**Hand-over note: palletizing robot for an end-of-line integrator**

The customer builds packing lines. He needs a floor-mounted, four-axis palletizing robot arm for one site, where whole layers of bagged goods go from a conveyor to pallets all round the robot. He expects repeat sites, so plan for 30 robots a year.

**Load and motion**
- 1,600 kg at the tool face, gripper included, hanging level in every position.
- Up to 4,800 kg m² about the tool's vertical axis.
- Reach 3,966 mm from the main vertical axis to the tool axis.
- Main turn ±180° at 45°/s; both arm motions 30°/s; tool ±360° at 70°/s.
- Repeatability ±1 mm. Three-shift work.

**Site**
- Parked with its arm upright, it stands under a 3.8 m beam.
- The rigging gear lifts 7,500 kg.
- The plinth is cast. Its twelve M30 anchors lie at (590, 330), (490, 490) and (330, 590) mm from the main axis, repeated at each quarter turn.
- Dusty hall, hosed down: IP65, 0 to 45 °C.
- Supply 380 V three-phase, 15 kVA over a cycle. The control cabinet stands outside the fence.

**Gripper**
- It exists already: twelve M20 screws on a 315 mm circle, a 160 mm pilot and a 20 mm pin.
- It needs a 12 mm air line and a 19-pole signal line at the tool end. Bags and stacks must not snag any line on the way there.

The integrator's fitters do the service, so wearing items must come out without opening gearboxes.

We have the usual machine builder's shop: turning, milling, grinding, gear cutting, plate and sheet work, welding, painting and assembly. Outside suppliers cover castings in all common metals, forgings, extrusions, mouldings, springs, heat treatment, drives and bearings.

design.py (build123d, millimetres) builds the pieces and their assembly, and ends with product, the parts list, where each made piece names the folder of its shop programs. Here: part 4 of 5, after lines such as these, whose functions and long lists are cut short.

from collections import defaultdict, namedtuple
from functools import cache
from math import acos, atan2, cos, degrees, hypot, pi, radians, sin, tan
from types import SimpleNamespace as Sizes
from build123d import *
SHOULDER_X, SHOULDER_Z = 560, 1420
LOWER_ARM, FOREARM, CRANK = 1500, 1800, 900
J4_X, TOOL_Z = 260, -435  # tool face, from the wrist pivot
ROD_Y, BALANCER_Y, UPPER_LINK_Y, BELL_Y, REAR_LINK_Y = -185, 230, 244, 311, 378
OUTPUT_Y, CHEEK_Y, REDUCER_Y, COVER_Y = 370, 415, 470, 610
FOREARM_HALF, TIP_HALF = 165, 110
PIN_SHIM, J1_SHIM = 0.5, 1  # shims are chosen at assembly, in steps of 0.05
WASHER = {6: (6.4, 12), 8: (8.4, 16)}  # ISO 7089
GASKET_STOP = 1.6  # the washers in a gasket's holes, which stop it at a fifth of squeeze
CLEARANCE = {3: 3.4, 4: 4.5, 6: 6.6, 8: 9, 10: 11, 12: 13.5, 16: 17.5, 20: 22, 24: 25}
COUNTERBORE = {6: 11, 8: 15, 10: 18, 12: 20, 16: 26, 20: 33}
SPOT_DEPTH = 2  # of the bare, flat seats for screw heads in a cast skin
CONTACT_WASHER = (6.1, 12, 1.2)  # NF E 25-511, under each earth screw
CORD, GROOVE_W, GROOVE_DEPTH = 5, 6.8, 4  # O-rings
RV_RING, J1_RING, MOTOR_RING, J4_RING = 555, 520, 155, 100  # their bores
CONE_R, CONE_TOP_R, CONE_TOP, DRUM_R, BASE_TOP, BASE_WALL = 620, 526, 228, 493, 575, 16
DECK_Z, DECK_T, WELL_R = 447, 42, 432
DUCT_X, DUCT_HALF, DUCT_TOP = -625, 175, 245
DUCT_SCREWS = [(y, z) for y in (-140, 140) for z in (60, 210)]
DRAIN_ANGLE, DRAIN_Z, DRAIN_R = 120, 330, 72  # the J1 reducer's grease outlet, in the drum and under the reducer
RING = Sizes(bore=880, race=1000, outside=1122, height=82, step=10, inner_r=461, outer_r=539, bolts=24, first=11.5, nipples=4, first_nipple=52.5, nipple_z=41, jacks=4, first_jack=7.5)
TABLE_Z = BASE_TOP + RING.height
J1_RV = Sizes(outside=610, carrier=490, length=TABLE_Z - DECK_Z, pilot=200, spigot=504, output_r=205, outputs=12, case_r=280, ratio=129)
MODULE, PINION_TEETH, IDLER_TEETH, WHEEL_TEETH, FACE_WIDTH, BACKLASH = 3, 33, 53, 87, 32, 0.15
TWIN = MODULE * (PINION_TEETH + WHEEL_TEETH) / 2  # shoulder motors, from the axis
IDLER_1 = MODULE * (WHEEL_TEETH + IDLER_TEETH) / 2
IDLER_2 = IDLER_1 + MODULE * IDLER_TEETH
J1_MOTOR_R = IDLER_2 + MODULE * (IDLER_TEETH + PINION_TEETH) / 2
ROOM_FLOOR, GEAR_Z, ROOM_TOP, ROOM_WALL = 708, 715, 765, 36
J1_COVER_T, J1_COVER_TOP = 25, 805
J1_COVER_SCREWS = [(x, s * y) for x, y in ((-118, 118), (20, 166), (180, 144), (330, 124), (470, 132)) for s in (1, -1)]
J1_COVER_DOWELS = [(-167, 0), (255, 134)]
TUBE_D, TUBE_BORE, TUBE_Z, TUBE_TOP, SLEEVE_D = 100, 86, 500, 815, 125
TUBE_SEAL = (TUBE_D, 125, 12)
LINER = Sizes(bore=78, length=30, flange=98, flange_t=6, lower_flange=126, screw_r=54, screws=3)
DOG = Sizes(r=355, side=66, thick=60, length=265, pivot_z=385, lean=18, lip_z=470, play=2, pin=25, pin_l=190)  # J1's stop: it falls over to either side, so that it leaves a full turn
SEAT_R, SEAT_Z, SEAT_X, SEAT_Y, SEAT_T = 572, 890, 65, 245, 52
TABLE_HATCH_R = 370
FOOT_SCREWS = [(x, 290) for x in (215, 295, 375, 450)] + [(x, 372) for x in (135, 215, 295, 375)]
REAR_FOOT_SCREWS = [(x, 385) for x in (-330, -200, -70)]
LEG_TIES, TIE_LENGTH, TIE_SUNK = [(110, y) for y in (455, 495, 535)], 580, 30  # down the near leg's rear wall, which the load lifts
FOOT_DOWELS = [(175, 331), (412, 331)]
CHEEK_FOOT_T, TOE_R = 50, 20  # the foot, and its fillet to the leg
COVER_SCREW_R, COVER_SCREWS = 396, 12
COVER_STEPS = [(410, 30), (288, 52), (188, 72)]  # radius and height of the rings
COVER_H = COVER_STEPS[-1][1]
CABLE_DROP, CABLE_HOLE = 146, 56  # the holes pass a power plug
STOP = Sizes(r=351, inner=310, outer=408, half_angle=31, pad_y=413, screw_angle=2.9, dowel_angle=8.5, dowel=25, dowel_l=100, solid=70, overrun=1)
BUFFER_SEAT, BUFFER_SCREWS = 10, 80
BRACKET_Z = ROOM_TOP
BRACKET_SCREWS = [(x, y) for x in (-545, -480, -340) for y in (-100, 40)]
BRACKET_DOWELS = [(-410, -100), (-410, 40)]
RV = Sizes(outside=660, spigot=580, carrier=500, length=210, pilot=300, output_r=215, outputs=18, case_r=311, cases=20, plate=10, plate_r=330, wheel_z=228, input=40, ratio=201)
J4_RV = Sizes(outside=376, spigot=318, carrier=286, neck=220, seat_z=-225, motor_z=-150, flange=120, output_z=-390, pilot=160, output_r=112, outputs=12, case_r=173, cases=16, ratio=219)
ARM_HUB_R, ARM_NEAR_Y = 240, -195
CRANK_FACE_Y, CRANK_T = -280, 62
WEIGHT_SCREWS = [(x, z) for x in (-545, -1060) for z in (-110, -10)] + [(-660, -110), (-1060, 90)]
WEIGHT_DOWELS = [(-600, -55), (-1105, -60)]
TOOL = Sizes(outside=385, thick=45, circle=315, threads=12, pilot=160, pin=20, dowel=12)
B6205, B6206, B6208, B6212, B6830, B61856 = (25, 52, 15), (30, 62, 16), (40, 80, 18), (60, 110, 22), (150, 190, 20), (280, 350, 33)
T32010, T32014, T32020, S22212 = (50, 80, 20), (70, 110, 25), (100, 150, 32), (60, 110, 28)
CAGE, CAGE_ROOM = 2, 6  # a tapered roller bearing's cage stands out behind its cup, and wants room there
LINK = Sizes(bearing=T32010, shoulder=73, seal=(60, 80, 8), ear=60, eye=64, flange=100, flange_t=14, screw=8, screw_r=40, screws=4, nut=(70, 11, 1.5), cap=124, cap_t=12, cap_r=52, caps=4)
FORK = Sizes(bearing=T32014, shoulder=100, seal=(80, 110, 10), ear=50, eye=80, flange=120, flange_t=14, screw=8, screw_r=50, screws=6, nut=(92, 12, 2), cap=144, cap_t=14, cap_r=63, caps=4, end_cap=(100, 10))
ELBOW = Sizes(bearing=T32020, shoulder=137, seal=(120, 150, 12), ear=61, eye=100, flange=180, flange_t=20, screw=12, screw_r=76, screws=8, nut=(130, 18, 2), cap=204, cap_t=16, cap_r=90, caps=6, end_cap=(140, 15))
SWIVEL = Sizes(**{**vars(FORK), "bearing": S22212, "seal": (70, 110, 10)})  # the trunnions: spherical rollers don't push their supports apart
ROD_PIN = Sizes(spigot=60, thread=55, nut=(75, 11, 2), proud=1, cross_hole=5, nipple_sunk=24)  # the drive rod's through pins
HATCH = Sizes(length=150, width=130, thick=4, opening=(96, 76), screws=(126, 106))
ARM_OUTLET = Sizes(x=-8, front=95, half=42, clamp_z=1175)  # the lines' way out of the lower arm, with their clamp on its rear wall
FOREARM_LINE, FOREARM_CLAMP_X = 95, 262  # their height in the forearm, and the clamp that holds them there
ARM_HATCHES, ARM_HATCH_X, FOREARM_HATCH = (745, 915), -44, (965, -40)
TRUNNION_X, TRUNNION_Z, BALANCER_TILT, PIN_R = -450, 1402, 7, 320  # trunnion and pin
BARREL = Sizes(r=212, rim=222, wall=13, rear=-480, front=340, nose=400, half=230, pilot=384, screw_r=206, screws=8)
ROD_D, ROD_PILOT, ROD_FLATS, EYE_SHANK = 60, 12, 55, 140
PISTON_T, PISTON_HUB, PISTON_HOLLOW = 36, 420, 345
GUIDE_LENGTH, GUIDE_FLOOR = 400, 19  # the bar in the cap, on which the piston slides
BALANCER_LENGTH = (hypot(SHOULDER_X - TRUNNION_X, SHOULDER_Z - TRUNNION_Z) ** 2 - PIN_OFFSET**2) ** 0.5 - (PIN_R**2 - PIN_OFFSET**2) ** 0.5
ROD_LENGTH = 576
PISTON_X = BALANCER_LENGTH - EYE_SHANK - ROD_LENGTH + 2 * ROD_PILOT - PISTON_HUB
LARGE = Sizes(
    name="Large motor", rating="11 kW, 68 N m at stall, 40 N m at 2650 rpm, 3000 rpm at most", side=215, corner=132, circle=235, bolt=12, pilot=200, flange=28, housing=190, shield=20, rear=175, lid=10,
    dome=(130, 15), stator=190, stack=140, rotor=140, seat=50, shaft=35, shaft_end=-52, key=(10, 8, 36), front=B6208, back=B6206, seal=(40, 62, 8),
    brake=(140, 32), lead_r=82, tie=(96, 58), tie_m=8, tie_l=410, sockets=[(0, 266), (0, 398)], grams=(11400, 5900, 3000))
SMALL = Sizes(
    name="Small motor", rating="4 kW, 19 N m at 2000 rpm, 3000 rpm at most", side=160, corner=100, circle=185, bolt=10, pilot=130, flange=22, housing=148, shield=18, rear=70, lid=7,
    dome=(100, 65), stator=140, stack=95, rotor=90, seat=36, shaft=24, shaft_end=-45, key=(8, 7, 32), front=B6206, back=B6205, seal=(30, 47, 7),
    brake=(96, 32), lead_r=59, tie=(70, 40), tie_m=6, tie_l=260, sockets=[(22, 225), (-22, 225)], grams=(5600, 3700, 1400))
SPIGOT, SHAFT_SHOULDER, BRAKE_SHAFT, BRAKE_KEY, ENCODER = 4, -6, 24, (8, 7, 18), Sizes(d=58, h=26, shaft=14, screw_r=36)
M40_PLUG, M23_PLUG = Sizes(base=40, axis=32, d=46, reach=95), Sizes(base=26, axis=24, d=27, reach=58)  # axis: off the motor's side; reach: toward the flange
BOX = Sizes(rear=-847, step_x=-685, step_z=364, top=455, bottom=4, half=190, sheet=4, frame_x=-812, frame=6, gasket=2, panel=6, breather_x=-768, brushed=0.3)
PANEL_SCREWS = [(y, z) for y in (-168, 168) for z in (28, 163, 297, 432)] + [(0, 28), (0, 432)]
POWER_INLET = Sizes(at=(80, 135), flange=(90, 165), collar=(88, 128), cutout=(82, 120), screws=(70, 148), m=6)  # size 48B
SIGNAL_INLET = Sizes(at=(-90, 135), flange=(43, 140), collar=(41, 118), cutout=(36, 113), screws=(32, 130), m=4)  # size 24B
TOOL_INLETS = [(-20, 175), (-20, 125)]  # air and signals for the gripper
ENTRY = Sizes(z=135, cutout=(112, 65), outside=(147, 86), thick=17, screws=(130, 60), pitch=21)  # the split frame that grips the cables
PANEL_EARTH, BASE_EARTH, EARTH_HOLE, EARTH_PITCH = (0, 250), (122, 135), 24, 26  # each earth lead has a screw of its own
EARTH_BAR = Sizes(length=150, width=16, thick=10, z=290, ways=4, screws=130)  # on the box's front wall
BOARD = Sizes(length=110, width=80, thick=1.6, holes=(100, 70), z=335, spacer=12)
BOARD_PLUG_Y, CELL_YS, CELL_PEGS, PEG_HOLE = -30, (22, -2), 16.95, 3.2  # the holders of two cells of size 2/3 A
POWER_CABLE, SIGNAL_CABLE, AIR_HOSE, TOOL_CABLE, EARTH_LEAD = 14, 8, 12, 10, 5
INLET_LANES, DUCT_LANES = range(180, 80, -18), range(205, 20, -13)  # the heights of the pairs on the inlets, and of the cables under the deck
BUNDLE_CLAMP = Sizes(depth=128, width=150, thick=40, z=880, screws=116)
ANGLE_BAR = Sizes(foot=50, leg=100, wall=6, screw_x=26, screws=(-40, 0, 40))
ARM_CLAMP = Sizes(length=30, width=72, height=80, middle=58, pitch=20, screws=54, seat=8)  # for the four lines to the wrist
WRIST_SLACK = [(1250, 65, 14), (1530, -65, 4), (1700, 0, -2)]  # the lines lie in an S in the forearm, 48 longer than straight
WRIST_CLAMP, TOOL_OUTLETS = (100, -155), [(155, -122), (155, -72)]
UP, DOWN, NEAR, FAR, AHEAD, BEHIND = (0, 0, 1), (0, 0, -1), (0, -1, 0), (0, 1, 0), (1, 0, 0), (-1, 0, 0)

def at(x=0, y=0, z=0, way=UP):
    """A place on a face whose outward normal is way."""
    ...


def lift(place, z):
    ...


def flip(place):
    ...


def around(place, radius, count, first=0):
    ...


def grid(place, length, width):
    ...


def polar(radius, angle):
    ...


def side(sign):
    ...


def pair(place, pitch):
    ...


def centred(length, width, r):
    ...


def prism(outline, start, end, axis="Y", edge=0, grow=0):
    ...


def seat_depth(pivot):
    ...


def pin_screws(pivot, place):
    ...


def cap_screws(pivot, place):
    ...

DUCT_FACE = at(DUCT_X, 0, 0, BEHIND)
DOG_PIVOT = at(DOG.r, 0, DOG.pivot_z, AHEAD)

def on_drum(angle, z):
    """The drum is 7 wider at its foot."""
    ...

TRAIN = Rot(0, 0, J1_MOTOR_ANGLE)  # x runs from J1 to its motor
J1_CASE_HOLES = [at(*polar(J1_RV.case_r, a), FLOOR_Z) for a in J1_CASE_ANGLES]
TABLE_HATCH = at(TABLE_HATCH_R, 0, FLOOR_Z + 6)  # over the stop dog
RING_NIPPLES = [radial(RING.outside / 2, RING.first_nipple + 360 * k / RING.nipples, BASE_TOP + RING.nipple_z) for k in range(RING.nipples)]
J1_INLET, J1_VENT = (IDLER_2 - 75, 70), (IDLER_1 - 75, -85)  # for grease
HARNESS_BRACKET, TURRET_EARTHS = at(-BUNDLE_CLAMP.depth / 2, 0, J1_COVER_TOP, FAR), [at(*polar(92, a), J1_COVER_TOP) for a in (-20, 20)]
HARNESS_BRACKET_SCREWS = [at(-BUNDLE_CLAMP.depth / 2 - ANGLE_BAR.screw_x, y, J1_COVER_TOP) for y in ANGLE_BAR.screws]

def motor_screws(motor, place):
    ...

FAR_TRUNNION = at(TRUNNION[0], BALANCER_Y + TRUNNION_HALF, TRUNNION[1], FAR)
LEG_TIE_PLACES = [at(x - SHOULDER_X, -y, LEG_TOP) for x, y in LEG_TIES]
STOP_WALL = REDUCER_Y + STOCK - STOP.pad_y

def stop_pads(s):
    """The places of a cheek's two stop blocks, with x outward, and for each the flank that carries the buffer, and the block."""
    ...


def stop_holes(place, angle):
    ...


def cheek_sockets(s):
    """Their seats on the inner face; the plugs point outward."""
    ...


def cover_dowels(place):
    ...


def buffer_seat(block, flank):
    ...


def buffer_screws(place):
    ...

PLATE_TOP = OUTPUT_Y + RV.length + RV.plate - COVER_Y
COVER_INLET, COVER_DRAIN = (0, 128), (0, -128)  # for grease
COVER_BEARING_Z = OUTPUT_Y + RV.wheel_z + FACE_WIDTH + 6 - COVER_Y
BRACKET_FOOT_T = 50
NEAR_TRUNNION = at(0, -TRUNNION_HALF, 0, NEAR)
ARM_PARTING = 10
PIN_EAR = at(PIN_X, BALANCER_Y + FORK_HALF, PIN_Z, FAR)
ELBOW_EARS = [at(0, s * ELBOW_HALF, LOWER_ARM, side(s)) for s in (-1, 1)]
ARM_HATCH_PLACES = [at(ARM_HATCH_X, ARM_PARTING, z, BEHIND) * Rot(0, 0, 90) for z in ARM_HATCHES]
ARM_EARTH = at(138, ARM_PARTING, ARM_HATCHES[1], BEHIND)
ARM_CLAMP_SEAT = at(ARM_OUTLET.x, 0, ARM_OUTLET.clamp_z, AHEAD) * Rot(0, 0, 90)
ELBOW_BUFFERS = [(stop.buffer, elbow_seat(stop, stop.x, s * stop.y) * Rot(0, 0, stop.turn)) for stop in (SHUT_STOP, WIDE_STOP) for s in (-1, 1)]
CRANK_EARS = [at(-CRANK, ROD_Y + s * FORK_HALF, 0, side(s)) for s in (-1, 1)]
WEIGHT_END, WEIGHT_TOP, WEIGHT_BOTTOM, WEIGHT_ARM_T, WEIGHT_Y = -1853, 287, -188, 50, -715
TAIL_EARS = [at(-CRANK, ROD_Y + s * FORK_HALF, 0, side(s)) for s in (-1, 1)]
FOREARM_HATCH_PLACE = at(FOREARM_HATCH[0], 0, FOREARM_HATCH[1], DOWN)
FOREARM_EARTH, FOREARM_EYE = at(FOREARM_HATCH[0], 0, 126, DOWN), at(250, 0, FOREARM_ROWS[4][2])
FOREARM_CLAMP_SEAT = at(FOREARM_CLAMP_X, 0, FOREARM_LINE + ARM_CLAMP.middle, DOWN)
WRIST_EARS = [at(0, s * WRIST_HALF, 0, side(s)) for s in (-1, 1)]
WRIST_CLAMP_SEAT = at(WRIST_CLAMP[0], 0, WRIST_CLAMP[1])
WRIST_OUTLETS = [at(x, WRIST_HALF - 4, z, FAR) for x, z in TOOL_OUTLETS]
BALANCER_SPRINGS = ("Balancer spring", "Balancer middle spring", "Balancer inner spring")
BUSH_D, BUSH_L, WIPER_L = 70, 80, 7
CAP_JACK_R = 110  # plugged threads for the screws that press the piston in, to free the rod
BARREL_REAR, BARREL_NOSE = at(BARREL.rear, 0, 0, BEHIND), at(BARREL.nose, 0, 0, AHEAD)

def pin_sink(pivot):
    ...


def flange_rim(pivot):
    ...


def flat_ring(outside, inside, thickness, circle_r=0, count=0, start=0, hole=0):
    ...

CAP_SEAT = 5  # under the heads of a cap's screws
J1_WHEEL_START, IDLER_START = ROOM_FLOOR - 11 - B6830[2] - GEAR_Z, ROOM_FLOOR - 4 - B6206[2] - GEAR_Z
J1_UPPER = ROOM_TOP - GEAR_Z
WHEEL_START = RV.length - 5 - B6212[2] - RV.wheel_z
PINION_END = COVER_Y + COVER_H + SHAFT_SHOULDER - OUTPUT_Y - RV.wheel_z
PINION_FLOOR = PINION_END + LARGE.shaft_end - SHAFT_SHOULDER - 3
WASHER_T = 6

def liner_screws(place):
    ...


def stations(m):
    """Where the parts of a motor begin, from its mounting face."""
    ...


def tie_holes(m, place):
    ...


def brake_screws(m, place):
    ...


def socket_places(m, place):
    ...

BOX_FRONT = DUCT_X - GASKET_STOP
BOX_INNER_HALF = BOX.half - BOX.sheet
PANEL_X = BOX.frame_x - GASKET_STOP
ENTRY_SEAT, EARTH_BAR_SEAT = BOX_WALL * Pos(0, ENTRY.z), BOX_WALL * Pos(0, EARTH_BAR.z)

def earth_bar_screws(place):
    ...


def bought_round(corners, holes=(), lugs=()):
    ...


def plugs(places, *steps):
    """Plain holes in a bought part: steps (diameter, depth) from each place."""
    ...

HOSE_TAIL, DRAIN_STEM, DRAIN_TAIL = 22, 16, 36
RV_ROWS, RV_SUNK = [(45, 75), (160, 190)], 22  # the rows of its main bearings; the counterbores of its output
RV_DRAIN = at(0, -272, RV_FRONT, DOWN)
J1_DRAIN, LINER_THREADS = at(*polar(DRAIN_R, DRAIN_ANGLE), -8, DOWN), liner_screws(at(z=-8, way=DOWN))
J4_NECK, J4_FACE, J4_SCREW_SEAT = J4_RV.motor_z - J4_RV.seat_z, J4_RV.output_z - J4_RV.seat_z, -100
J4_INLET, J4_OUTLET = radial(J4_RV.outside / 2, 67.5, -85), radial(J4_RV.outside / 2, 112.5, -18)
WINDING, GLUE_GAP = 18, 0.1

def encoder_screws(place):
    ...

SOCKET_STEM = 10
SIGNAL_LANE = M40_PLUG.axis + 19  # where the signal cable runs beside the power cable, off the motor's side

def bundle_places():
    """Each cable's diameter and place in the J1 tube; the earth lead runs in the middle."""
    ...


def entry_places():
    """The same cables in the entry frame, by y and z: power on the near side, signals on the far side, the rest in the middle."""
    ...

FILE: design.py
# The lines to the wrist and the earth lead in an arm clamp: diameter, y, and height over its middle
ARM_LINES = [(d, i * ARM_CLAMP.pitch / 2, j * ARM_CLAMP.pitch / 2) for d, i, j in ((POWER_CABLE, -1, -1), (SIGNAL_CABLE, -1, 1), (AIR_HOSE, 1, -1), (TOOL_CABLE, 1, 1), (EARTH_LEAD, 0, 0))]
BUNDLE_CLAMP_THREADS = [at(-BUNDLE_CLAMP.depth / 2, s * BUNDLE_CLAMP.screws / 2, 0, BEHIND) for s in (-1, 1)]


def cable_block(outline, z0, z1, holes):
    with BuildPart() as block:
        add(prism(outline, z0, z1, "Z"))
        add(holes, mode=Mode.SUBTRACT)
    return block.part


def entry_frame():
    holes = [plugs([at(-y, z - ENTRY.z, ENTRY.thick)], (d + 0.4, ENTRY.thick + 1))[0] for (d, _, _), (y, z) in zip(bundle_places(), entry_places())]
    return cable_block(centred(*ENTRY.outside, 6), 0, ENTRY.thick, holes + plugs(grid(at(z=ENTRY.thick), *ENTRY.screws), (CLEARANCE[6], ENTRY.thick + 1)))


def bundle_clamp():
    c = BUNDLE_CLAMP
    holes = [plugs([at(x, y, c.thick / 2)], (d + 0.4, c.thick + 1))[0] for d, x, y in bundle_places()]
    return cable_block(centred(c.depth, c.width, 4), -c.thick / 2, c.thick / 2, holes + plugs(BUNDLE_CLAMP_THREADS, (8, 18)))


def arm_clamp():
    """Its holes are drawn for the thickest line, as each clamp faces its own way"""
    c = ARM_CLAMP
    holes = [plugs([at(c.length / 2, y, c.middle + z, AHEAD)], ((POWER_CABLE if y else d) + 0.4, c.length + 1))[0] for d, y, z in ARM_LINES]
    return cable_block(centred(c.length, c.width, 3), 0, c.height, holes + plugs(pair(at(z=c.height), c.screws), (COUNTERBORE[6], c.height - c.seat), (CLEARANCE[6], c.height + 1)))


def washer(m):
    """ISO 7089."""
    return flat_ring(*WASHER[m][::-1], GASKET_STOP)


def contact_washer():
    """As it lies pressed flat, without its teeth"""
    inside, outside, thick = CONTACT_WASHER
    return flat_ring(outside, inside, thick)


EARTH_WAYS = [at(EARTH_PITCH * ((EARTH_BAR.ways - 1) / 2 - k), 0, EARTH_BAR.thick) for k in range(EARTH_BAR.ways)]


def earth_bar():
    b = EARTH_BAR
    return cable_block(centred(b.length, b.width, 2), 0, b.thick, plugs(EARTH_WAYS, (6, b.thick + 1)) + plugs(earth_bar_screws(at(z=b.thick)), (CLEARANCE[6], b.thick + 1)))


def gland_nut():
    """M20 x 1.5, 24 across flats."""
    with BuildPart() as nut:
        with BuildSketch():
            RegularPolygon(12, 6, major_radius=False)
            Circle(10, mode=Mode.SUBTRACT)
        extrude(amount=4)
    return nut.part


SOCKET_DEPTH = 30


def panel_socket(inlet):
    """A bulkhead housing with its insert."""
    width, length = inlet.cutout
    with BuildPart() as socket:
        add(prism(centred(*inlet.flange, 3), 0, 5, "Z"))
        add(prism(centred(*inlet.collar, 5), 4, 27, "Z"))
        add(prism(centred(width - 2, length - 3, 3), 30, 12, "Z"), mode=Mode.SUBTRACT)
        add(prism(centred(width - 2, length - 2, 2), 1, -SOCKET_DEPTH, "Z"))
        add(plugs(grid(at(z=5), *inlet.screws), (CLEARANCE[inlet.m], 6)), mode=Mode.SUBTRACT)
    return socket.part


@cache
def breather():
    return bought_round([(0, -10), (10, -10), (10, 0), (25, 0), (25, 42), (21, 46), (18, 80, 8), (0, 80)])


# ================================================================ where every copy goes, and in what order
PLACES, BODIES, JOINS, ORDER, CABLES, SPINNERS, COUPLES = defaultdict(list), defaultdict(list), [], [], [], [], []
SHOULDER = Pos(SHOULDER_X, 0, SHOULDER_Z)
ELBOW_AT = SHOULDER * Pos(0, 0, LOWER_ARM)
WRIST = ELBOW_AT * Pos(FOREARM, 0, 0)
TRUNNION_AT = Pos(TRUNNION_X, BALANCER_Y, TRUNNION_Z)
BALANCER = TRUNNION_AT * Rot(0, BALANCER_TILT, 0)
J4_SEAT = WRIST * Pos(J4_X, 0, J4_RV.seat_z)
BEARING_NAMES = {B6205: "6205", B6206: "6206", B6208: "6208", B6212: "6212", B6830: "61830", B61856: "61856", T32010: "32010", T32014: "32014", T32020: "32020", S22212: "22212"}


def put(piece, body, places):
    """Places copies of a piece on a body, and gives their names."""
    places = places if isinstance(places, list) else [places]
    first = len(PLACES[piece])
    PLACES[piece] += places
    names = [f"{piece}-{first + k + 1}" for k in range(len(places))]
    BODIES[body] += names
    return names


def normal(place):
    return [round(v, 6) for v in place.z_axis.direction]


def spot(place):
    return [round(v, 4) for v in place.position]


def step(names, place=None, travel=0):
    """The copies come in against the normal of place."""
    return {"put": names, "from": normal(place), "travel": travel} if place else {"put": names}


def group(name, steps):
    ORDER.append({"group": name, "steps": steps})
    return ["@" + name]


def pressed(names, others):
    JOINS.extend([name, others[0], "press"] for name in names)
    return names


def screws(m, length, body, places):
    """Short screws are set with thread lock. Those through a reducer's output lie in its grease, and are sealed."""
    note = ", thread lock" if m <= 12 and length <= 30 else ", sealant" if length == 220 else ""
    return step(put(f"Screw M{m}x{length}{note}", body, places), places[0], length + 5)


def dowels(d, length, body, places, into):
    return step(pressed(put(f"Dowel {d}x{length}", body, [lift(p, -length / 2) for p in places]), into), places[0], length)


def bearing(size, place, housing_body, shaft_body):
    """Inner ring, then outer ring."""
    name = BEARING_NAMES[size]
    return put(f"Bearing {name} inner", shaft_body, place) + put(f"Bearing {name} outer", housing_body, place)


def seal(size, body, place, into, lip_out=False):
    """With its lip outward, a pivot's seal lets old grease out, and a motor's seal keeps the gears' grease out."""
    return step(pressed(put(f"Seal {size[0]}x{size[1]}", body, flip(lift(place, -size[2])) if lip_out else place), into), place, size[2] + 5)


def screwed_in(piece, body, places, travel=15):
    """One step for each fitting."""
    return [step(put(piece, body, place), place, travel) for place in places]


def earthed(body, *places):
    """Earth screws on bare metal, each for one lead, and locked by a contact washer; the leads' lugs are not drawn"""
    return [step(put("Contact washer", body, list(places)), places[0], 20), step(put("Earth screw", body, [lift(p, CONTACT_WASHER[2]) for p in places]), places[0], 20)]


def buffered(size, body, place):
    return [step(put(size.name, body, place), place, 20), {**screws(8, 20, body, buffer_screws(lift(place, BUFFER_SEAT))), "travel": size.thick + 20}]


def clamped(body, place, screw):
    return [step(put("Arm cable clamp", body, place), place, 20), {**screws(6, screw, body, pair(lift(place, ARM_CLAMP.seat), ARM_CLAMP.screws)), "travel": ARM_CLAMP.height + 20}]


def eye_bearings(pivot, centre, width, eye, eye_body, pin_body, sealed=(-1, 1), capped=False):
    """Two roller bearings, tapered ones back to back, and their seals."""
    steps = []
    for s in (-1, 1):
        face = centre * at(0, s * width / 2, 0, side(s))
        if capped:
            depth = seat_depth(pivot) + CAGE_ROOM + pivot.end_cap[1]
            steps.append(step(pressed(put("End cap {}x{}".format(*pivot.end_cap), eye_body, lift(face, -depth)), eye), face, depth + 5))
        cone, cup = bearing(pivot.bearing, lift(face, -seat_depth(pivot)), eye_body, pin_body)
        steps.append(step([cone] + pressed([cup], eye), face, seat_depth(pivot) + 5))
        steps += [seal(pivot.seal, eye_body, face, eye, lip_out=True)] if s in sealed else []
    return steps


def pin(piece, pivot, body, face, shim=None, travel=140):
    """A flanged pin and its screws. It slides into its bearings with anti-fretting paste, so no force passes the rollers. One that sits on shims has a grease nipple in its middle."""
    shims = [step(put(shim, body, [face, face * Rot(0, 0, 180)]), face, 20)] if shim else []
    face = lift(face, PIN_SHIM * len(shims))
    length = 20 if pivot.screw == 8 else 30
    return [*shims, step(put(piece, body, face), face, travel), screws(pivot.screw, length, body, pin_screws(pivot, lift(face, pivot.flange_t - pin_sink(pivot)))),
            *screwed_in("Grease nipple", body, [lift(face, pivot.flange_t)] * len(shims))]


def fork_pins(body, faces, piece="Fork pin"):
    return [s for face in faces for s in pin(piece, FORK, body, face, "Fork shim")]


def rod_pin(body, near, far):
    nut = lift(far, ROD_PIN.proud)
    return [*pin("Rod pin", FORK, body, near, travel=220), *screwed_in("Grease nipple", body, [lift(near, FORK.flange_t - ROD_PIN.nipple_sunk)], 40),
            step(put("Rod pin sleeve", body, flip(nut)), far, 80), step(put("Lock nut KM11", body, nut), far, 30)]


def nut_and_cap(pivot, nut, cap, pin_body, eye_body, face, travel=30):
    return [step(put(nut, pin_body, lift(face, -pivot.seal[2] - 1)), face, travel), step(put(cap, eye_body, face), face, travel),
            {**screws(6, 16, eye_body, cap_screws(pivot, lift(face, CAP_SEAT))), "travel": travel}, *screwed_in("Grease nipple", eye_body, [lift(face, pivot.cap_t)], travel)]


def spinner(name, on, place):
    SPINNERS.append({"name": name, "type": "hinge", "on": on, "moves": name, "at": spot(place), "axis": normal(place)})


def cable(d, corners, finish="black rubber"):
    """A cable through corners (body, point), bent to a little over three diameters."""
    points = [p.position if isinstance(p, Location) else Vector(p) for _, p in corners]
    ways = [(b - a).normalized() for a, b in zip(points, points[1:])]
    through = [[corners[0][0], points[0], ways[0]]]
    for (body, _), point, before, after in zip(corners[1:], points[1:], ways, ways[1:]):
        back = max(3.05 * d * tan(radians(before.get_angle(after)) / 2), d / 3)
        through += [[body, point - before * back, before], [body, point + after * back, after]]
    through.append([corners[-1][0], points[-1], ways[-1]])
    CABLES.append({"d": d, "finish": finish, "through": [[body, [round(v, 2) for v in p], [round(v, 4) for v in way]] for body, p, way in through]})


def motor(m, label, body, place, pinion=False):
    """Builds a servo motor on the bench, with liquid sealant on the joints of its housing. Its rotor is a body of its own."""
    z, spin, rear, front = stations(m), f"{label} rotor", place, flip(place)
    spinner(spin, body, place)
    shaft = put(f"{m.name} shaft", spin, place)
    magnets = pressed(put(f"{m.name} rotor", spin, lift(place, z.stack)), shaft)
    ahead, behind = bearing(m.front, lift(place, m.flange - m.front[2]), body, spin), bearing(m.back, lift(place, z.shield - SPIGOT), body, spin)
    pressed([ahead[0], behind[0]], shaft)
    armature = group(f"{label} armature", [step(shaft), step(magnets, rear, 260), step(ahead, front, 90), step(behind, rear, 90)])
    flange, housing = put(f"{m.name} flange", body, place), put(f"{m.name} housing", body, lift(place, m.flange))
    windings = put(f"{m.name} stator", body, lift(place, z.stack))
    JOINS.append([windings[0], housing[0], "glue"])  # epoxy, cured hot: the aluminium grows 0.16 more than the stack when the motor is warm
    pressed(ahead[1:], flange)

    def keyed(size, d, along):
        seat = place * at(d / 2 - size[1] + 3, 0, along, AHEAD)
        return step(pressed(put("Key {}x{}x{}".format(*size), spin, seat), shaft), seat, 12)

    sockets, top = socket_places(m, place), lift(place, z.encoder)
    hub = pressed(put("Encoder hub", spin, top), shaft)  # it slips on, and the clamping ring that it is sold with closes it on the shaft; drawn closed
    steps = [
        step(flange), seal(m.seal, body, lift(front, SPIGOT), flange, lip_out=True), step(housing, rear, 20), step(windings, rear, m.housing), step(armature, rear, 300),
        step(put(f"{m.name} shield", body, lift(place, z.shield)), rear, 100), keyed(BRAKE_KEY, BRAKE_SHAFT, z.brake_key),
        step(put(f"{m.name} brake", body, lift(place, z.brake)) + put(f"{m.name} brake disc", spin, lift(place, z.brake)), rear, 60), screws(6, 40, body, brake_screws(m, top)),
        step(put("Encoder", body, top) + hub, rear, 30), screws(3, 8, body, encoder_screws(lift(top, 2))),
        step(put(f"{m.name} brake housing", body, lift(place, z.rear)), rear, 80), step(put(f"{m.name} lid", body, lift(place, z.lid)), rear, 20),
        screws(m.tie_m, m.tie_l, body, tie_holes(m, lift(place, z.lid + m.lid - SPOT_DEPTH))),
        step(put(f"{m.name} power socket", body, sockets[0]), sockets[0], 20), step(put("Signal socket", body, sockets[1]), sockets[1], 20), keyed(m.key, m.shaft, z.key)]
    gear = []
    if pinion:
        teeth = lift(place, SHAFT_SHOULDER - PINION_END)
        gear, washer = put("Shoulder pinion", spin, teeth), lift(teeth, PINION_FLOOR - WASHER_T)
        steps += [step(gear, front, 60), step(put("Pinion washer", spin, washer), front, 40), screws(12, 30, spin, [flip(washer)])]

    # Leads inside the motor: windings and brake to the power socket, encoder to the signal socket. The thermistor's pair is not drawn
    (px, pz), (sx, sz), wall = *m.sockets, SOCKET_STEM - m.side / 2
    cable(3.5, [(body, place * Pos(0, -m.lead_r, z.stack + m.stack + WINDING)), (body, place * Pos(0, -m.lead_r, z.brake + 6)), (body, place * Pos(px, wall + 14, pz)), (body, place * Pos(px, wall, pz))], "red rubber")
    cable(2, [(body, place * Pos(px / 2, -m.brake[0] / 2 + 16, z.encoder)), (body, place * Pos(px / 2, -m.brake[0] / 2 + 16, z.encoder + 10)), (body, place * Pos(px, wall + 12, z.encoder + 10)), (body, place * Pos(px, wall + 12, pz - 5)), (body, place * Pos(px, wall, pz - 5))], "blue rubber")
    cable(3, [(body, place * Pos(0, -ENCODER.d / 2, z.encoder + 18)), (body, place * Pos(0, -ENCODER.d / 2 - 12, z.encoder + 18)), (body, place * Pos(sx, wall + 12, sz)), (body, place * Pos(sx, wall, sz))], "grey rubber")
    plugs_at = [socket * Pos(0, -plug.reach, plug.axis) for socket, plug in zip(sockets, (M40_PLUG if m is LARGE else M23_PLUG, M23_PLUG))]
    return Sizes(group=group(f"{label} motor", steps), by=windings + magnets, gear=gear, plugs=plugs_at, place=place)


def mounted(m, unit, body):
    """Puts a motor on its seat."""
    ring = put(f"O-ring {MOTOR_RING if m is LARGE else J4_RING}x5", body, lift(unit.place, -SPIGOT - CORD / 2 + 0.5))
    return [step(ring, unit.place, 20), step(unit.group, unit.place, 120), screws(m.bolt, 45 if m is LARGE else 40, body, motor_screws(m, lift(unit.place, m.flange)))]


def geared(follows, drive, teeth, driver_teeth, between):
    COUPLES.append({"follows": follows, "drive": drive, "ratio": -driver_teeth / teeth, "between": between})


def plan_base():
    """Base, stop dog, slewing ring, J1 reducer with its drain, and turntable. Both halves of the reducer are trued to the ring's axis, each within 0.01:
    the output by a gauge on the turning ring, before its screws are tightened; the case, screwed to the turntable, by a gauge through the hatch
    and four jack screws in the skirt, before the ring's outer screws are tightened. The output's twelve screws hold 50 kN m by friction, against 30 at peak."""
    deck, ring, up = at(z=DECK_Z), at(z=BASE_TOP), at()
    output = put("J1 reducer output", "base", deck)
    sleeve = put("J1 reducer input", "J1 input", deck * TRAIN)
    under = around(flip(lift(ring, RING.step)), RING.outer_r, RING.bolts, RING.first)
    spinner("J1 input", "turret", deck)
    COUPLES.append({"follows": "J1 input", "drive": "J1", "ratio": -J1_RV.ratio, "between": sleeve + output, "unit": True})
    port, drain, foot = deck * J1_DRAIN, on_drum(DRAIN_ANGLE, DRAIN_Z), flip(lift(deck, -8))
    cable(10, [("base", lift(port, HOSE_TAIL)), ("base", (*polar(DRAIN_R, DRAIN_ANGLE), DRAIN_Z)), ("base", lift(drain, -DRAIN_TAIL))])
    table = put("Turntable", "turret", up)
    pins = [dowels(10, 24, "turret", [TRAIN * at(x, y, ROOM_TOP) for x, y in J1_COVER_DOWELS], table),
            dowels(20, 40, "turret", [at(x, s * y, SEAT_Z) for s in (-1, 1) for x, y in FOOT_DOWELS] + [at(x, y, BRACKET_Z) for x, y in BRACKET_DOWELS], table)]
    reducer = group("J1 reducer", [step(output + sleeve + put("J1 reducer case", "turret", deck)), step(put("Lower tube liner", "base", foot), foot, 40),
                                   screws(6, 16, "base", liner_screws(lift(foot, LINER.flange_t))), *screwed_in("Hose tail", "base", [port])])
    return [
        step(put("Base", "base", up)), *screwed_in("Drain fitting", "base", [drain], 45), step(put("J1 stop dog", "J1 stop dog", lift(DOG_PIVOT, -DOG.thick / 2) * Rot(0, 0, DOG.lean)), up, 300),
        step(pressed(put("Dog pin", "base", lift(on_drum(0, DOG.pivot_z), -1)), ["Base-1"]), DOG_PIVOT, DOG.pin_l + 10),
        step(put("Slewing ring inner", "base", ring) + put("Slewing ring outer", "turret", ring), up, 260),
        screws(20, 80, "base", around(lift(ring, RING.height - RING.step - 21), RING.inner_r, RING.bolts)),
        step(put("J1 shim", "base", deck), up, 260), step(reducer, up, 260),
        screws(20, 220, "base", around(lift(deck, J1_RV.length - 5 - RV_SUNK), J1_RV.output_r, J1_RV.outputs, 15)),
        step(pressed(put("Cable tube", "base", at(z=TUBE_Z)), output), up, 300),
        step(put(f"O-ring {J1_RING}x5", "turret", at(z=TABLE_Z - GROOVE_DEPTH / 2)), up, 200),
        step(group("turntable", [step(table), *pins]), up, 320), screws(16, 70, "turret", [lift(p, -SPOT_DEPTH) for p in J1_CASE_HOLES]),
        *({"put": put("Screw M20x100", "turret", under[6 * k:6 * k + 6]), "path": [[0, 0, -175], [*polar(500, -45 - 90 * k), 0]]} for k in range(4)),
        *screwed_in("Grease nipple", "turret", RING_NIPPLES, 70),
        step(put("Hatch gasket", "turret", lift(TABLE_HATCH, (GASKET_STOP - BOX.gasket) / 2)), up, 20), step(put("Washer M6", "turret", grid(TABLE_HATCH, *HATCH.screws)), up, 20),
        *plan_hatch("turret", lift(TABLE_HATCH, GASKET_STOP), outside=True)]


def plan_j1_gears():
    """Pinion shaft, two idlers and the hollow centre wheel, under their cover, which carries the harness's clamp."""
    up, steps, gears = at(), [], []
    train = [("J1 centre wheel", "J1 input", 0, B6830, J1_WHEEL_START), ("J1 idler", "J1 inner idler", IDLER_1, B6206, IDLER_START),
             ("J1 idler", "J1 outer idler", IDLER_2, B6206, IDLER_START), ("J1 pinion shaft", "J1 rotor", J1_MOTOR_R, B6206, IDLER_START)]
    for piece, body, x, size, start in train:
        place = TRAIN * at(x, 0, GEAR_Z) if x else at(z=GEAR_Z) * TRAIN
        gear, lower = put(piece, body, place), bearing(size, lift(place, start), "turret", body)
        upper = bearing(size, lift(place, J1_UPPER), "turret", body) if x != J1_MOTOR_R else []
        pressed(lower[:1] + upper[:1], gear)
        bench = [step(gear), step(lower, flip(up), 30)] + [step(upper, up, 30)] * bool(upper)
        steps.append(step(group(body + " with bearings", bench), up, 160))
        gears += gear
        if piece == "J1 idler":
            spinner(body, "turret", place)
    geared("J1 inner idler", "J1 input", IDLER_TEETH, WHEEL_TEETH, [gears[1], gears[0]])
    geared("J1 outer idler", "J1 inner idler", IDLER_TEETH, IDLER_TEETH, [gears[2], gears[1]])
    geared("J1 rotor", "J1 outer idler", PINION_TEETH, IDLER_TEETH, [gears[3], gears[2]])
    lid, top, clamp = TRAIN * at(z=ROOM_TOP), TRAIN * at(z=ROOM_TOP + J1_COVER_T), at(z=BUNDLE_CLAMP.z)
    cover = put("J1 gear cover", "turret", TRAIN)
    return steps + [
        step(put("J1 cover cord", "turret", lift(lid, -GROOVE_DEPTH - 0.5)), up, 300),
        step(cover, up, 280), screws(10, 40, "turret", [top * Pos(x, y) for x, y in J1_COVER_SCREWS]),
        {**seal(TUBE_SEAL, "turret", at(z=J1_COVER_TOP), cover), "travel": 30}, step(pressed(put("Tube liner", "base", at(z=TUBE_TOP)), ["Cable tube-1"]), up, 40),
        *screwed_in("Grease nipple", "turret", [top * Pos(*J1_INLET)]), *screwed_in("Screw plug, sealant", "turret", [top * Pos(*J1_VENT)], 20),
        *earthed("turret", *TURRET_EARTHS), step(put("Harness bracket", "turret", HARNESS_BRACKET), up, 20), screws(6, 16, "turret", [lift(p, ANGLE_BAR.wall) for p in HARNESS_BRACKET_SCREWS]),
        step(put("Bundle clamp", "turret", clamp), up, 60), screws(8, 20, "turret", [clamp * lift(p, ANGLE_BAR.wall) for p in BUNDLE_CLAMP_THREADS])]


def plan_cheeks():
    up, steps = at(), []
    for s, piece in ((-1, "Near cheek"), (1, "Far cheek")):
        holes = FOOT_SCREWS + (REAR_FOOT_SCREWS if s > 0 else [])
        casting = put(piece, "turret", SHOULDER)
        bench = [step(casting), dowels(12, 28, "turret", cover_dowels(SHOULDER * at(0, s * COVER_Y, 0, side(s))), casting)]
        steps += [step(group(piece.lower(), bench), up, 160),
                  screws(20, 80, "turret", [at(x, s * y, SEAT_Z + CHEEK_FOOT_T - SPOT_DEPTH) for x, y in holes])]
        for socket, place in zip(("Large motor power socket", "Signal socket") * 2, cheek_sockets(s)):
            steps += screwed_in(socket, "turret", [SHOULDER * place], 20)
    steps.append(screws(20, TIE_LENGTH, "turret", [SHOULDER * lift(p, -TIE_SUNK) for p in LEG_TIE_PLACES]))
    return steps + [step(put("Balancer bracket", "turret", TRUNNION_AT), up, 200),
                    screws(20, 80, "turret", [at(x, y, BRACKET_Z + BRACKET_FOOT_T - SPOT_DEPTH) for x, y in BRACKET_SCREWS])]


def plan_lower_arm():
    """The balancer is built and pinned to the lower arm on the bench; both are hoisted in together."""
    nose, rear, seat = BALANCER * BARREL_NOSE, BALANCER * BARREL_REAR, BALANCER * at(PISTON_X, 0, 0, AHEAD)
    eye_at, rod_at, back = BALANCER * Pos(BALANCER_LENGTH, 0, 0), lift(seat, PISTON_HUB - ROD_PILOT), flip(lift(seat, -PISTON_T))
    barrel, eye, disc = put("Balancer barrel", "barrel", BALANCER), put("Balancer eye", "piston", eye_at), put("Balancer piston", "piston", seat)
    trunnions = eye_bearings(SWIVEL, BALANCER, 2 * BARREL.half, barrel, "barrel", "turret")
    in_eye = eye_bearings(FORK, eye_at, FORK.eye, eye, "piston", "lower arm", sealed=(1,))
    studs = put("Stud M24x80, thread lock", "piston", [lift(rod_at, z - 40) for z in (0, ROD_LENGTH)])
    piston = group("piston", [step(disc), step(pressed(put("Balancer bush", "piston", back), disc), back, 90), step(studs[:1], nose, 60), step(put("Balancer rod", "piston", rod_at), nose, 60)])
    rod_end = group("rod end", [step(eye), *in_eye, step(studs[1:], rear, 60)])
    cap = group("balancer cap", [step(put("Balancer cap", "barrel", rear)), step(put("Balancer guide", "barrel", flip(lift(rear, GUIDE_FLOOR))), nose, 40), screws(20, 60, "barrel", [lift(rear, 36)])])
    balancer = group("balancer", [
        step(barrel), *trunnions, step(pressed(put("Balancer bush", "barrel", lift(nose, -WIPER_L - 1)), barrel), nose, 100), step(pressed(put("Rod wiper", "barrel", nose), barrel), nose, 15),
        *(step(put(name, "barrel", seat), rear, 800) for name in BALANCER_SPRINGS),
        step(piston, rear, 1100), step(cap, rear, 420), screws(12, 40, "barrel", around(lift(rear, 16), BARREL.screw_r, BARREL.screws, 22.5)),
        step(rod_end, nose, 60), step(put("Screw plug, sealant", "barrel", around(lift(rear, 36), CAP_JACK_R, 3)), rear, 20)])
    bench = [step(put("Lower arm", "lower arm", SHOULDER)), *earthed("lower arm", *pair(SHOULDER * ARM_EARTH, EARTH_PITCH)), *clamped("lower arm", SHOULDER * ARM_CLAMP_SEAT, 16),
             *(s for size, place in ELBOW_BUFFERS for s in buffered(size, "lower arm", SHOULDER * place)),
             step(balancer, rear, 200), *pin("Balancer pin", FORK, "lower arm", SHOULDER * PIN_EAR),
             *nut_and_cap(FORK, "Lock nut KM14", "Rod end cap", "lower arm", "piston", eye_at * at(0, -FORK.eye / 2, 0, NEAR), 420)]
    for place in ARM_HATCH_PLACES:
        bench += plan_hatch("lower arm", SHOULDER * place)
    hoist = {"put": group("lower arm with balancer", bench), "from": [-0.5, 0, 0.866], "travel": 1100}
    return [hoist, *fork_pins("turret", [TRUNNION_AT * NEAR_TRUNNION, SHOULDER * FAR_TRUNNION], "Trunnion pin")]


def plan_hatch(body, place, outside=False):
    """Each hatch carries a clamp for the lines to the wrist; in the arms it reaches in through the opening."""
    hatch, top = put("Hatch", body, place), lift(place, HATCH.thick)
    fitted = group(f"hatch {len(PLACES['Hatch'])}", [step(hatch), *clamped(body, top if outside else flip(place), 12)])
    return [step(fitted, place, ARM_CLAMP.height + 10), screws(6, 16 if outside else 12, body, grid(top, *HATCH.screws))]


def plan_crank():
    """Crank and drive rod go in together."""
    low = SHOULDER * Pos(-CRANK, ROD_Y, 0)
    bar = put("Drive rod", "rod", low)
    lower = eye_bearings(FORK, low, FORK.eye, bar, "rod", "crank")
    upper = eye_bearings(FORK, low * Pos(0, 0, LOWER_ARM), FORK.eye, bar, "rod", "forearm")
    drive_rod = group("drive rod", [step(bar), *lower, *upper])
    crank, support = put("Crank", "crank", SHOULDER), bearing(B61856, SHOULDER * at(0, ARM_NEAR_Y + B61856[2], 0, NEAR), "lower arm", "crank")
    pressed(support[:1], crank)
    bench = [step(crank), dowels(20, 40, "crank", [SHOULDER * at(x, CRANK_FACE_Y, z, NEAR) for x, z in WEIGHT_DOWELS], crank),
             step(support, at(way=FAR), 45), step(drive_rod, at(), 300), *rod_pin("crank", *(SHOULDER * p for p in CRANK_EARS))]
    return [{"put": group("crank with rod", bench), "path": [[0, -38, 0], [-1800, 0, 500]]}]

def plan_shoulder_drive(s, joint, link):
    """Reducer, stops, centre wheel, cover and two motors on one cheek. Gives the steps, and the motors.
    On the bench, the cover has been lined up with the reducer's seat within 0.02 on a mandrel, and reamed with the cheek for its dowels."""
    face, spin = SHOULDER * at(0, s * OUTPUT_Y, 0, side(s)), f"{joint} input"
    seat, teeth = lift(face, COVER_Y - OUTPUT_Y), lift(face, RV.wheel_z)
    output, shaft = put("Shoulder reducer output", link, face), put("Shoulder reducer input", spin, face)
    spinner(spin, "turret", face)
    COUPLES.append({"follows": spin, "drive": joint, "ratio": -s * RV.ratio, "between": shaft + output, "unit": True})
    wheel = put("Shoulder centre wheel", spin, teeth)
    inner, outer = bearing(B6212, lift(teeth, WHEEL_START), link, spin), bearing(B6212, lift(seat, COVER_BEARING_Z), "turret", spin)
    pressed([inner[0], outer[0]], wheel)
    steps = [
        step(group(f"{joint} reducer", [step(output + shaft + put("Shoulder reducer case", "turret", face)), *screwed_in("Screw plug, sealant", "turret", [face * RV_DRAIN], 45)]), face, 280),
        screws(20, 220, link, around(lift(face, RV.length - 5 - RV_SUNK), RV.output_r, RV.outputs, 10)),
        step(put(f"O-ring {RV_RING}x5", "turret", lift(face, RV.length - GROOVE_DEPTH / 2)), face, 100), step(put("Gear plate", "turret", lift(face, RV.length)), face, 100),
        screws(16, 150, "turret", around(lift(face, RV.length + RV.plate), RV.case_r, RV.cases, 9))]
    for pad, flank, size in stop_pads(s):
        pad = SHOULDER * pad
        block, room = put(size.name, "turret", pad), flip(lift(pad, -STOP_WALL))
        stop = group(f"{block[0]} with buffer", [step(block), *buffered(size.buffer, "turret", pad * buffer_seat(size, flank))])
        steps += [{"put": stop, "from": [round(v, 6) for v in pad.x_axis.direction], "travel": 130}, screws(20, 100, "turret", stop_holes(lift(room, -SPOT_DEPTH), STOP.screw_angle)),
                  step(pressed(put("Stop dowel", "turret", stop_holes(lift(room, -STOP.dowel_l), STOP.dowel_angle)), block), room, 250)]
    cover, grommets = put("Shoulder cover", "turret", seat), put("Grommet", "turret", [seat * at(x, -CABLE_DROP, COVER_STEPS[1][1]) for x in (-TWIN, TWIN)])
    JOINS.extend([name, *cover, "snap"] for name in grommets)
    fitted = group(f"{joint} cover", [
        step(cover), step(put("Shoulder cover cord", "turret", lift(seat, PLATE_TOP - 0.5)), flip(seat), 20),
        step(grommets, seat, 45),
        *screwed_in("Grease nipple", "turret", [seat * at(*COVER_INLET, COVER_H)]), *screwed_in("Screw plug, sealant", "turret", [seat * at(*COVER_DRAIN, COVER_H)], 20)])
    steps += [step(group(f"{joint} centre wheel", [step(wheel), step(inner, flip(face), 30), step(outer, face, 30)]), face, 120),
              step(fitted, seat, 90),
              screws(12, 40, "turret", around(lift(seat, COVER_STEPS[0][1] - 11), COVER_SCREW_R, COVER_SCREWS, 15))]
    motors = []
    for x in (-TWIN, TWIN):
        label = f"{joint} {'front' if x * s < 0 else 'rear'}"
        motors.append(motor(LARGE, label, "turret", seat * at(x, 0, COVER_H), pinion=True))
        geared(f"{label} rotor", spin, PINION_TEETH, WHEEL_TEETH, motors[-1].gear + wheel)
        steps += mounted(LARGE, motors[-1], "turret")
    return steps, motors


def plan_forearm():
    """Forearm and bell crank."""
    arm, bell_at = put("Forearm", "forearm", ELBOW_AT), ELBOW_AT * Pos(0, BELL_Y, 0)
    elbow = eye_bearings(ELBOW, ELBOW_AT, 2 * FOREARM_HALF, arm, "forearm", "lower arm", capped=True)
    tip = eye_bearings(FORK, WRIST, 2 * TIP_HALF, arm, "forearm", "wrist", capped=True)
    bell = put("Bell crank", "bell crank", bell_at)
    hub = eye_bearings(ELBOW, bell_at, ELBOW.eye, bell, "bell crank", "lower arm", sealed=(-1,))
    near, far = (SHOULDER * p for p in ELBOW_EARS)
    return [step(group("forearm", [step(arm), *elbow, *tip, *earthed("forearm", ELBOW_AT * FOREARM_EARTH), *clamped("forearm", ELBOW_AT * FOREARM_CLAMP_SEAT, 16),
                                   *plan_hatch("forearm", ELBOW_AT * FOREARM_HATCH_PLACE)]), at(), 350),
            *pin("Elbow pin", ELBOW, "lower arm", near, "Elbow shim"), *pin("Bell crank pin", ELBOW, "lower arm", far),
            *screwed_in("Grease nipple", "lower arm", [far * flange_rim(ELBOW)], 60),
            *rod_pin("forearm", *(ELBOW_AT * p for p in TAIL_EARS)), step(group("bell crank", [step(bell), *hub]), far, 130),
            *nut_and_cap(ELBOW, "Lock nut KM20", "Bell crank cap", "lower arm", "bell crank", bell_at * at(0, ELBOW.eye / 2, 0, FAR))]


def tool_supply(body, places):
    """Air and signals for the gripper, whose own leads hang from the wrist in a loop."""
    return screwed_in("Air union", body, places[:1], 20) + screwed_in("Tool socket", body, places[1:], 20)


def plan_wrist():
    """Gives the steps, and the J4 motor."""
    under, tool = flip(J4_SEAT), WRIST * at(J4_X, 0, TOOL_Z)
    output, sleeve = put("J4 reducer output", "flange", J4_SEAT), put("J4 reducer input", "J4 rotor", J4_SEAT)
    COUPLES.append({"follows": "J4 rotor", "drive": "J4", "ratio": J4_RV.ratio, "between": sleeve + output, "unit": True})
    unit, flange = motor(SMALL, "J4", "wrist", lift(J4_SEAT, J4_NECK)), put("Tool flange", "flange", tool)
    dowelled = group("tool flange", [step(flange), dowels(TOOL.dowel, 28, "flange", [J4_SEAT * at(J4_RV.output_r, 0, J4_FACE)], flange)])
    bench = [step(put("Wrist housing", "wrist", WRIST)), *clamped("wrist", WRIST * WRIST_CLAMP_SEAT, 16), *tool_supply("wrist", [WRIST * p for p in WRIST_OUTLETS]),
             step(output + sleeve + put("J4 reducer case", "wrist", J4_SEAT), under, 100),
             *screwed_in("Grease nipple", "wrist", [J4_SEAT * J4_INLET]), *screwed_in("Screw plug, sealant", "wrist", [J4_SEAT * J4_OUTLET], 20),
             screws(12, 120, "wrist", around(lift(under, -J4_SCREW_SEAT), J4_RV.case_r, J4_RV.cases, 11.25)), *mounted(SMALL, unit, "wrist"),
             step(dowelled, under, 30),
             screws(16, 50, "flange", around(lift(flip(tool), -17), J4_RV.output_r, J4_RV.outputs, 15))]
    return [step(group("wrist", bench), at(way=AHEAD), 220), *fork_pins("wrist", [WRIST * p for p in WRIST_EARS])], unit


def plan_link(piece, body, origin, eyes, carriers, way):
    """A levelling link, with a pin, lock nut and cap at each end."""
    bar, bench, pins = put(piece, body, origin), [], []
    for (x, z, s), (carrier, face) in zip(eyes, carriers):
        centre = origin * Pos(x, 0, z)
        bench += eye_bearings(LINK, centre, LINK.eye, bar, body, carrier, sealed=(-s,))
        pins += pin("Link pin", LINK, carrier, face) + nut_and_cap(LINK, "Lock nut KM10", "Link cap", carrier, body, centre * at(0, s * LINK.eye / 2, 0, side(s)))
    return [{"put": group(body, [step(bar), *bench]), "from": way, "travel": 400}, *pins]


def plan_counterweight():
    face = SHOULDER * at(0, CRANK_FACE_Y, 0, NEAR)
    return [step(put("Counterweight", "crank", SHOULDER), face, 100), screws(20, 60, "crank", [face * Pos(x, z, WEIGHT_ARM_T - 21) for x, z in WEIGHT_SCREWS])]


PANEL = at(PANEL_X, 0, 0, BEHIND)
BOARD_AT = PANEL * Pos(0, BOARD.z, BOX.panel - BOARD.spacer) * Rot(0, 180, 0)


def plan_box():
    shell, outer, inner = put("Box shell", "base", at()), lift(PANEL, BOX.panel), flip(PANEL)
    sides = put("Box side", "base", [at(0, y, 0, NEAR) for y in (-BOX_INNER_HALF, BOX.half)])
    frame = put("Box frame", "base", at(BOX.frame_x + BOX.frame, 0, 0, BEHIND))
    JOINS.extend([name, shell[0], "weld"] for name in sides + frame)  # MAG seams
    box = group("connector box", [step(shell), step(frame, PANEL, 60), step(sides[:1], at(way=NEAR), 20), step(sides[1:], at(way=FAR), 20)])
    panel = put("Connector panel", "base", PANEL)
    inlets = [s for name, inlet, length in (("Power inlet", POWER_INLET, 12), ("Signal inlet", SIGNAL_INLET, 10))
              for s in (step(put(name, "base", outer * Pos(*inlet.at)), outer, 40), screws(inlet.m, length, "base", grid(outer * Pos(*inlet.at, 5), *inlet.screws)))]
    wired = group("connector panel", [
        step(panel), step(pressed(put("Standoff", "base", [flip(p) for p in grid(outer * Pos(0, BOARD.z), *BOARD.holes)]), panel), outer, 20),
        step(put("Battery board", "base", BOARD_AT), inner, 20), screws(3, 8, "base", grid(lift(BOARD_AT, BOARD.thick), *BOARD.holes)),
        *inlets, *tool_supply("base", [outer * Pos(*place) for place in TOOL_INLETS]), *earthed("base", flip(PANEL * Pos(*PANEL_EARTH)))])
    under_heads, squeeze = [at(BOX_FRONT - BOX.sheet, y, z, BEHIND) for y, z in DUCT_SCREWS], (BOX.gasket - GASKET_STOP) / 2
    return [step(put("Duct gasket", "base", lift(DUCT_FACE, -squeeze)), PANEL, 60), step(put("Washer M8", "base", [DUCT_FACE * Pos(y, z) for y, z in DUCT_SCREWS]), PANEL, 60),
            step(box, PANEL, 60), step(put("Washer M8", "base", under_heads), PANEL, 20), screws(8, 20, "base", [lift(p, GASKET_STOP) for p in under_heads]),
            *earthed("base", at(DUCT_X, *BASE_EARTH, BEHIND)), step(put("Earth bar", "base", EARTH_BAR_SEAT), PANEL, 20),
            screws(6, 16, "base", earth_bar_screws(lift(EARTH_BAR_SEAT, EARTH_BAR.thick))), *earthed("base", *(EARTH_BAR_SEAT * p for p in EARTH_WAYS)),
            step(put("Cable entry frame", "base", ENTRY_SEAT), PANEL, 20), screws(6, 25, "base", grid(lift(ENTRY_SEAT, ENTRY.thick), *ENTRY.screws)),
            step(put("Breather", "base", at(BOX.breather_x, 0, BOX.top)), at(), 20),
            {"put": put("Gland nut", "base", at(BOX.breather_x, 0, BOX.top - BOX.sheet, DOWN)), "path": [[0, 0, -70], [-200, 0, 0]]},
            step(put("Panel gasket", "base", lift(PANEL, squeeze - BOX.gasket)), PANEL, 50), step(put("Washer M6", "base", [PANEL * Pos(y, z, -GASKET_STOP) for y, z in PANEL_SCREWS]), PANEL, 50),
            step(wired, PANEL, 90), screws(6, 16, "base", [outer * Pos(y, z) for y, z in PANEL_SCREWS])]


def arm_way():
    """The middle of the lines to the wrist, from clamp to clamp: body, x, y and z."""
    table, arm, forearm = TABLE_HATCH.position.Z + GASKET_STOP + HATCH.thick + ARM_CLAMP.middle, ARM_HATCH_X + ARM_CLAMP.middle, FOREARM_HATCH[1] + ARM_CLAMP.middle
    outlet, wrist = ARM_OUTLET.x + ARM_CLAMP.middle, WRIST_CLAMP[1] + ARM_CLAMP.middle
    way = [("turret", (175, 0, 958)), ("turret", (250, 0, table)), ("turret", (TABLE_HATCH_R + 110, 0, table)), ("turret", SHOULDER * Pos(-35, ARM_PARTING, -160)),
           ("lower arm", SHOULDER * Pos(45, ARM_PARTING, 170)), ("lower arm", SHOULDER * Pos(arm, ARM_PARTING, 640)), ("lower arm", SHOULDER * Pos(arm, ARM_PARTING, 960)),
           ("lower arm", SHOULDER * Pos(outlet, 0, 1110)), ("lower arm", SHOULDER * Pos(outlet, 0, 1230)), ("forearm", ELBOW_AT * Pos(0, 0, FOREARM_LINE)), ("forearm", ELBOW_AT * Pos(640, 0, FOREARM_LINE)),
           ("forearm", ELBOW_AT * Pos(925, 0, forearm)), ("forearm", ELBOW_AT * Pos(1050, 0, forearm)), *[("forearm", ELBOW_AT * Pos(*p)) for p in WRIST_SLACK],
           ("forearm", WRIST * Pos(-40, 0, -4)), ("wrist", WRIST * Pos(35, 0, wrist)), ("wrist", WRIST * Pos(155, 0, wrist))]
    return [(body, p.position if isinstance(p, Location) else Vector(p)) for body, p in way]


def beside(way, y, height):
    """The same way, moved across the arm by y and to its left by height."""
    lefts = [Vector(a.Z - b.Z, 0, b.X - a.X).normalized() for (_, a), (_, b) in zip(way, way[1:])]
    return [(body, p + Vector(0, y, 0) + (m + n) * (height / (1 + m.dot(n)))) for (body, p), m, n in zip(way, lefts[:1] + lefts, lefts + lefts[-1:])]


def past_power_plug(unit):
    """A large motor's signal cable bends round the power plug."""
    (_, power), (_, signal), low = *LARGE.sockets, -LARGE.side / 2
    corners = [(0, SIGNAL_LANE, 70), (30, M40_PLUG.axis, power - M40_PLUG.reach - 10), (30, M23_PLUG.axis, power + 30), (0, M23_PLUG.axis, signal - M23_PLUG.reach - 12)]
    return [("turret", unit.place * Pos(x, low - off, z)) for x, off, z in corners]


def plan_harness(j1, j2, j3, j4):
    """A power and a signal cable for each motor, air and signals for the gripper, and an earth lead: from the panel under the deck, up through J1, and on.
    They twist over the 1300 between entry frame and bundle clamp, and pass close by the axes of shoulder, elbow and wrist."""
    # At the shoulder the lines to the wrist are drawn on their shortest way, and laid with 150 of slack
    # At the wrist they draw on their S in the forearm, and bend on a radius of 100 or more.
    # At the elbow they stand in a free bow round its axis, between two clamps 600 apart, and stay 25 clear of the forearm when it shuts.
    back, stem, head = PANEL_X - BOX.panel + SOCKET_DEPTH, PANEL_X - BOX.panel + SOCKET_STEM, CONTACT_WASHER[2] + 6
    units = [j1, j3[0], j2[1], j3[1], j2[0], j4]
    base_earth, (turret_earth, turret_onward) = Vector(DUCT_X - head, *BASE_EARTH), (lift(p, head).position for p in TURRET_EARTHS)
    bar = [lift(EARTH_BAR_SEAT * p, head).position for p in EARTH_WAYS]
    for n, ((d, x, y), (entry_y, entry_z), low) in enumerate(zip(bundle_places(), entry_places(), DUCT_LANES)):
        unit, k = units[n // 2] if n < 2 * len(units) else None, n % 2
        lane = (-440, 70 * (2 * k - 1) * bool(unit), low)
        if unit:
            start = [(back + out, -(POWER_INLET, SIGNAL_INLET)[k].at[0], INLET_LANES[n // 2]) for out in (0, 30)]
        elif d != EARTH_LEAD:
            start = [(stem + out, -TOOL_INLETS[k][0], TOOL_INLETS[k][1]) for out in (0, 40)]
        else:
            start = [bar[3], bar[3] + Vector(-22, 0, 0), (bar[3].X - 22, 95, 240), (bar[3].X - 22, 95, 70), (DUCT_X - 60, 0, 70), (DUCT_X - 60, 0, entry_z)]
        through = [(DUCT_X - 50, entry_y, entry_z)] * (d != EARTH_LEAD) + [(DUCT_X + 35, entry_y, entry_z)]
        way = [("base", p) for p in (*start, *through, lane, (x, y, low), (x, y, DECK_Z))] + [("turret", (x, y, BUNDLE_CLAMP.z - 30))]
        if d == EARTH_LEAD:
            way += [("turret", p) for p in ((0, 0, 1055), (60, turret_earth.Y, 1055), (60, turret_earth.Y, 930), turret_earth + Vector(0, 0, 85), turret_earth)]
        elif unit is j1:
            high, down = 948 + 16 * k, past_power_plug(unit) * k
            foot = (down[0][1] if k else unit.plugs[k]).position
            dip = [(x + (foot.X - x) * share, y + (foot.Y - y) * share, high - drop) for share, drop in ((0, 0), (0.25, 0), (0.5, 65), (1, 65))]  # under the counterweight
            way += [*[("turret", p) for p in dip], *down, ("turret", unit.plugs[k])]
        elif unit in (j4, None):
            line = beside(arm_way(), *ARM_LINES[n - 10][1:])
            corner = line[-1][1]
            way += [("turret", (x, y, line[0][1].Z)), *line]
            if unit:
                plug = unit.plugs[k].position
                way += [("wrist", (corner.X, plug.Y, corner.Z)), ("wrist", (plug.X, plug.Y, corner.Z)), ("wrist", plug)]
            else:
                outlet = WRIST * WRIST_OUTLETS[k]
                way += [("wrist", lift(outlet, -FORK.ear - 20)), ("wrist", lift(outlet, -SOCKET_STEM))]
        else:
            plug, down = unit.plugs[k].position, past_power_plug(unit) * k
            s, front, drop = (1 if plug.Y > 0 else -1), plug.X > SHOULDER_X, (down[0][1].position if k else plug).Z
            socket, size, high = SHOULDER * cheek_sockets(s)[2 * front + k], (M40_PLUG, M23_PLUG)[k], (992 if front else 1018) + 12 * k * s
            way += [("turret", p) for p in ((x, y, high), (170, s * 140, high), *(socket * Pos(0, -size.reach - out, size.axis) for out in (3.2 * d, 0)))]
            # From the back of the cheek's socket, a lead that never moves runs on behind the cover, over the gear plate's screws.
            behind = (lift(socket, -SOCKET_STEM), lift(socket, CHEEK_Y + SPOT_DEPTH - COVER_Y - 10), (plug.X, s * (COVER_Y + (-5.5, 10)[k]), drop))
            cable(d, [*[("turret", p) for p in behind], *down, ("turret", plug)])
        cable(d, way, {EARTH_LEAD: "green rubber", AIR_HOSE: "blue rubber"}.get(d, "black rubber"))

    # Earth leads across shoulder and elbow, and the leads in the box
    line, (arm, arm_onward), forearm = arm_way(), pair(SHOULDER * lift(ARM_EARTH, head), EARTH_PITCH), ELBOW_AT * lift(FOREARM_EARTH, head)
    cable(EARTH_LEAD, [("turret", turret_onward), *[("turret", (x, turret_onward.Y, line[0][1].Z)) for x in (turret_onward.X, line[0][1].X)], *line[1:6],
                       ("lower arm", line[5][1] + Vector(0, 0, 160)), ("lower arm", lift(arm, 40)), ("lower arm", arm)], "green rubber")
    cable(EARTH_LEAD, [("lower arm", arm_onward), ("lower arm", lift(arm_onward, 40)), *line[7:11], ("forearm", lift(forearm, 45)), ("forearm", forearm)], "green rubber")
    power, signal = (Vector(back, -inlet.at[0] + 14 * s, inlet.at[1] + 50) for inlet, s in ((POWER_INLET, 2), (SIGNAL_INLET, -1)))
    board, panel = (p.position for p in (BOARD_AT * Pos(0, BOARD_PLUG_Y, BOARD.thick), PANEL * Pos(*PANEL_EARTH, -head)))
    cable(5, [("base", p) for p in (board, board + Vector(50, 0, 0), signal + Vector(22, 0, 0), signal)], "grey rubber")
    for start, end, out, into in ((power, bar[0], 22, -35), (panel, bar[1], 45, -35), (bar[2], base_earth, -50, -60)):
        cable(EARTH_LEAD, [("base", p) for p in (start, start + Vector(out, 0, 0), end + Vector(into, 0, 0), end)], "green rubber")
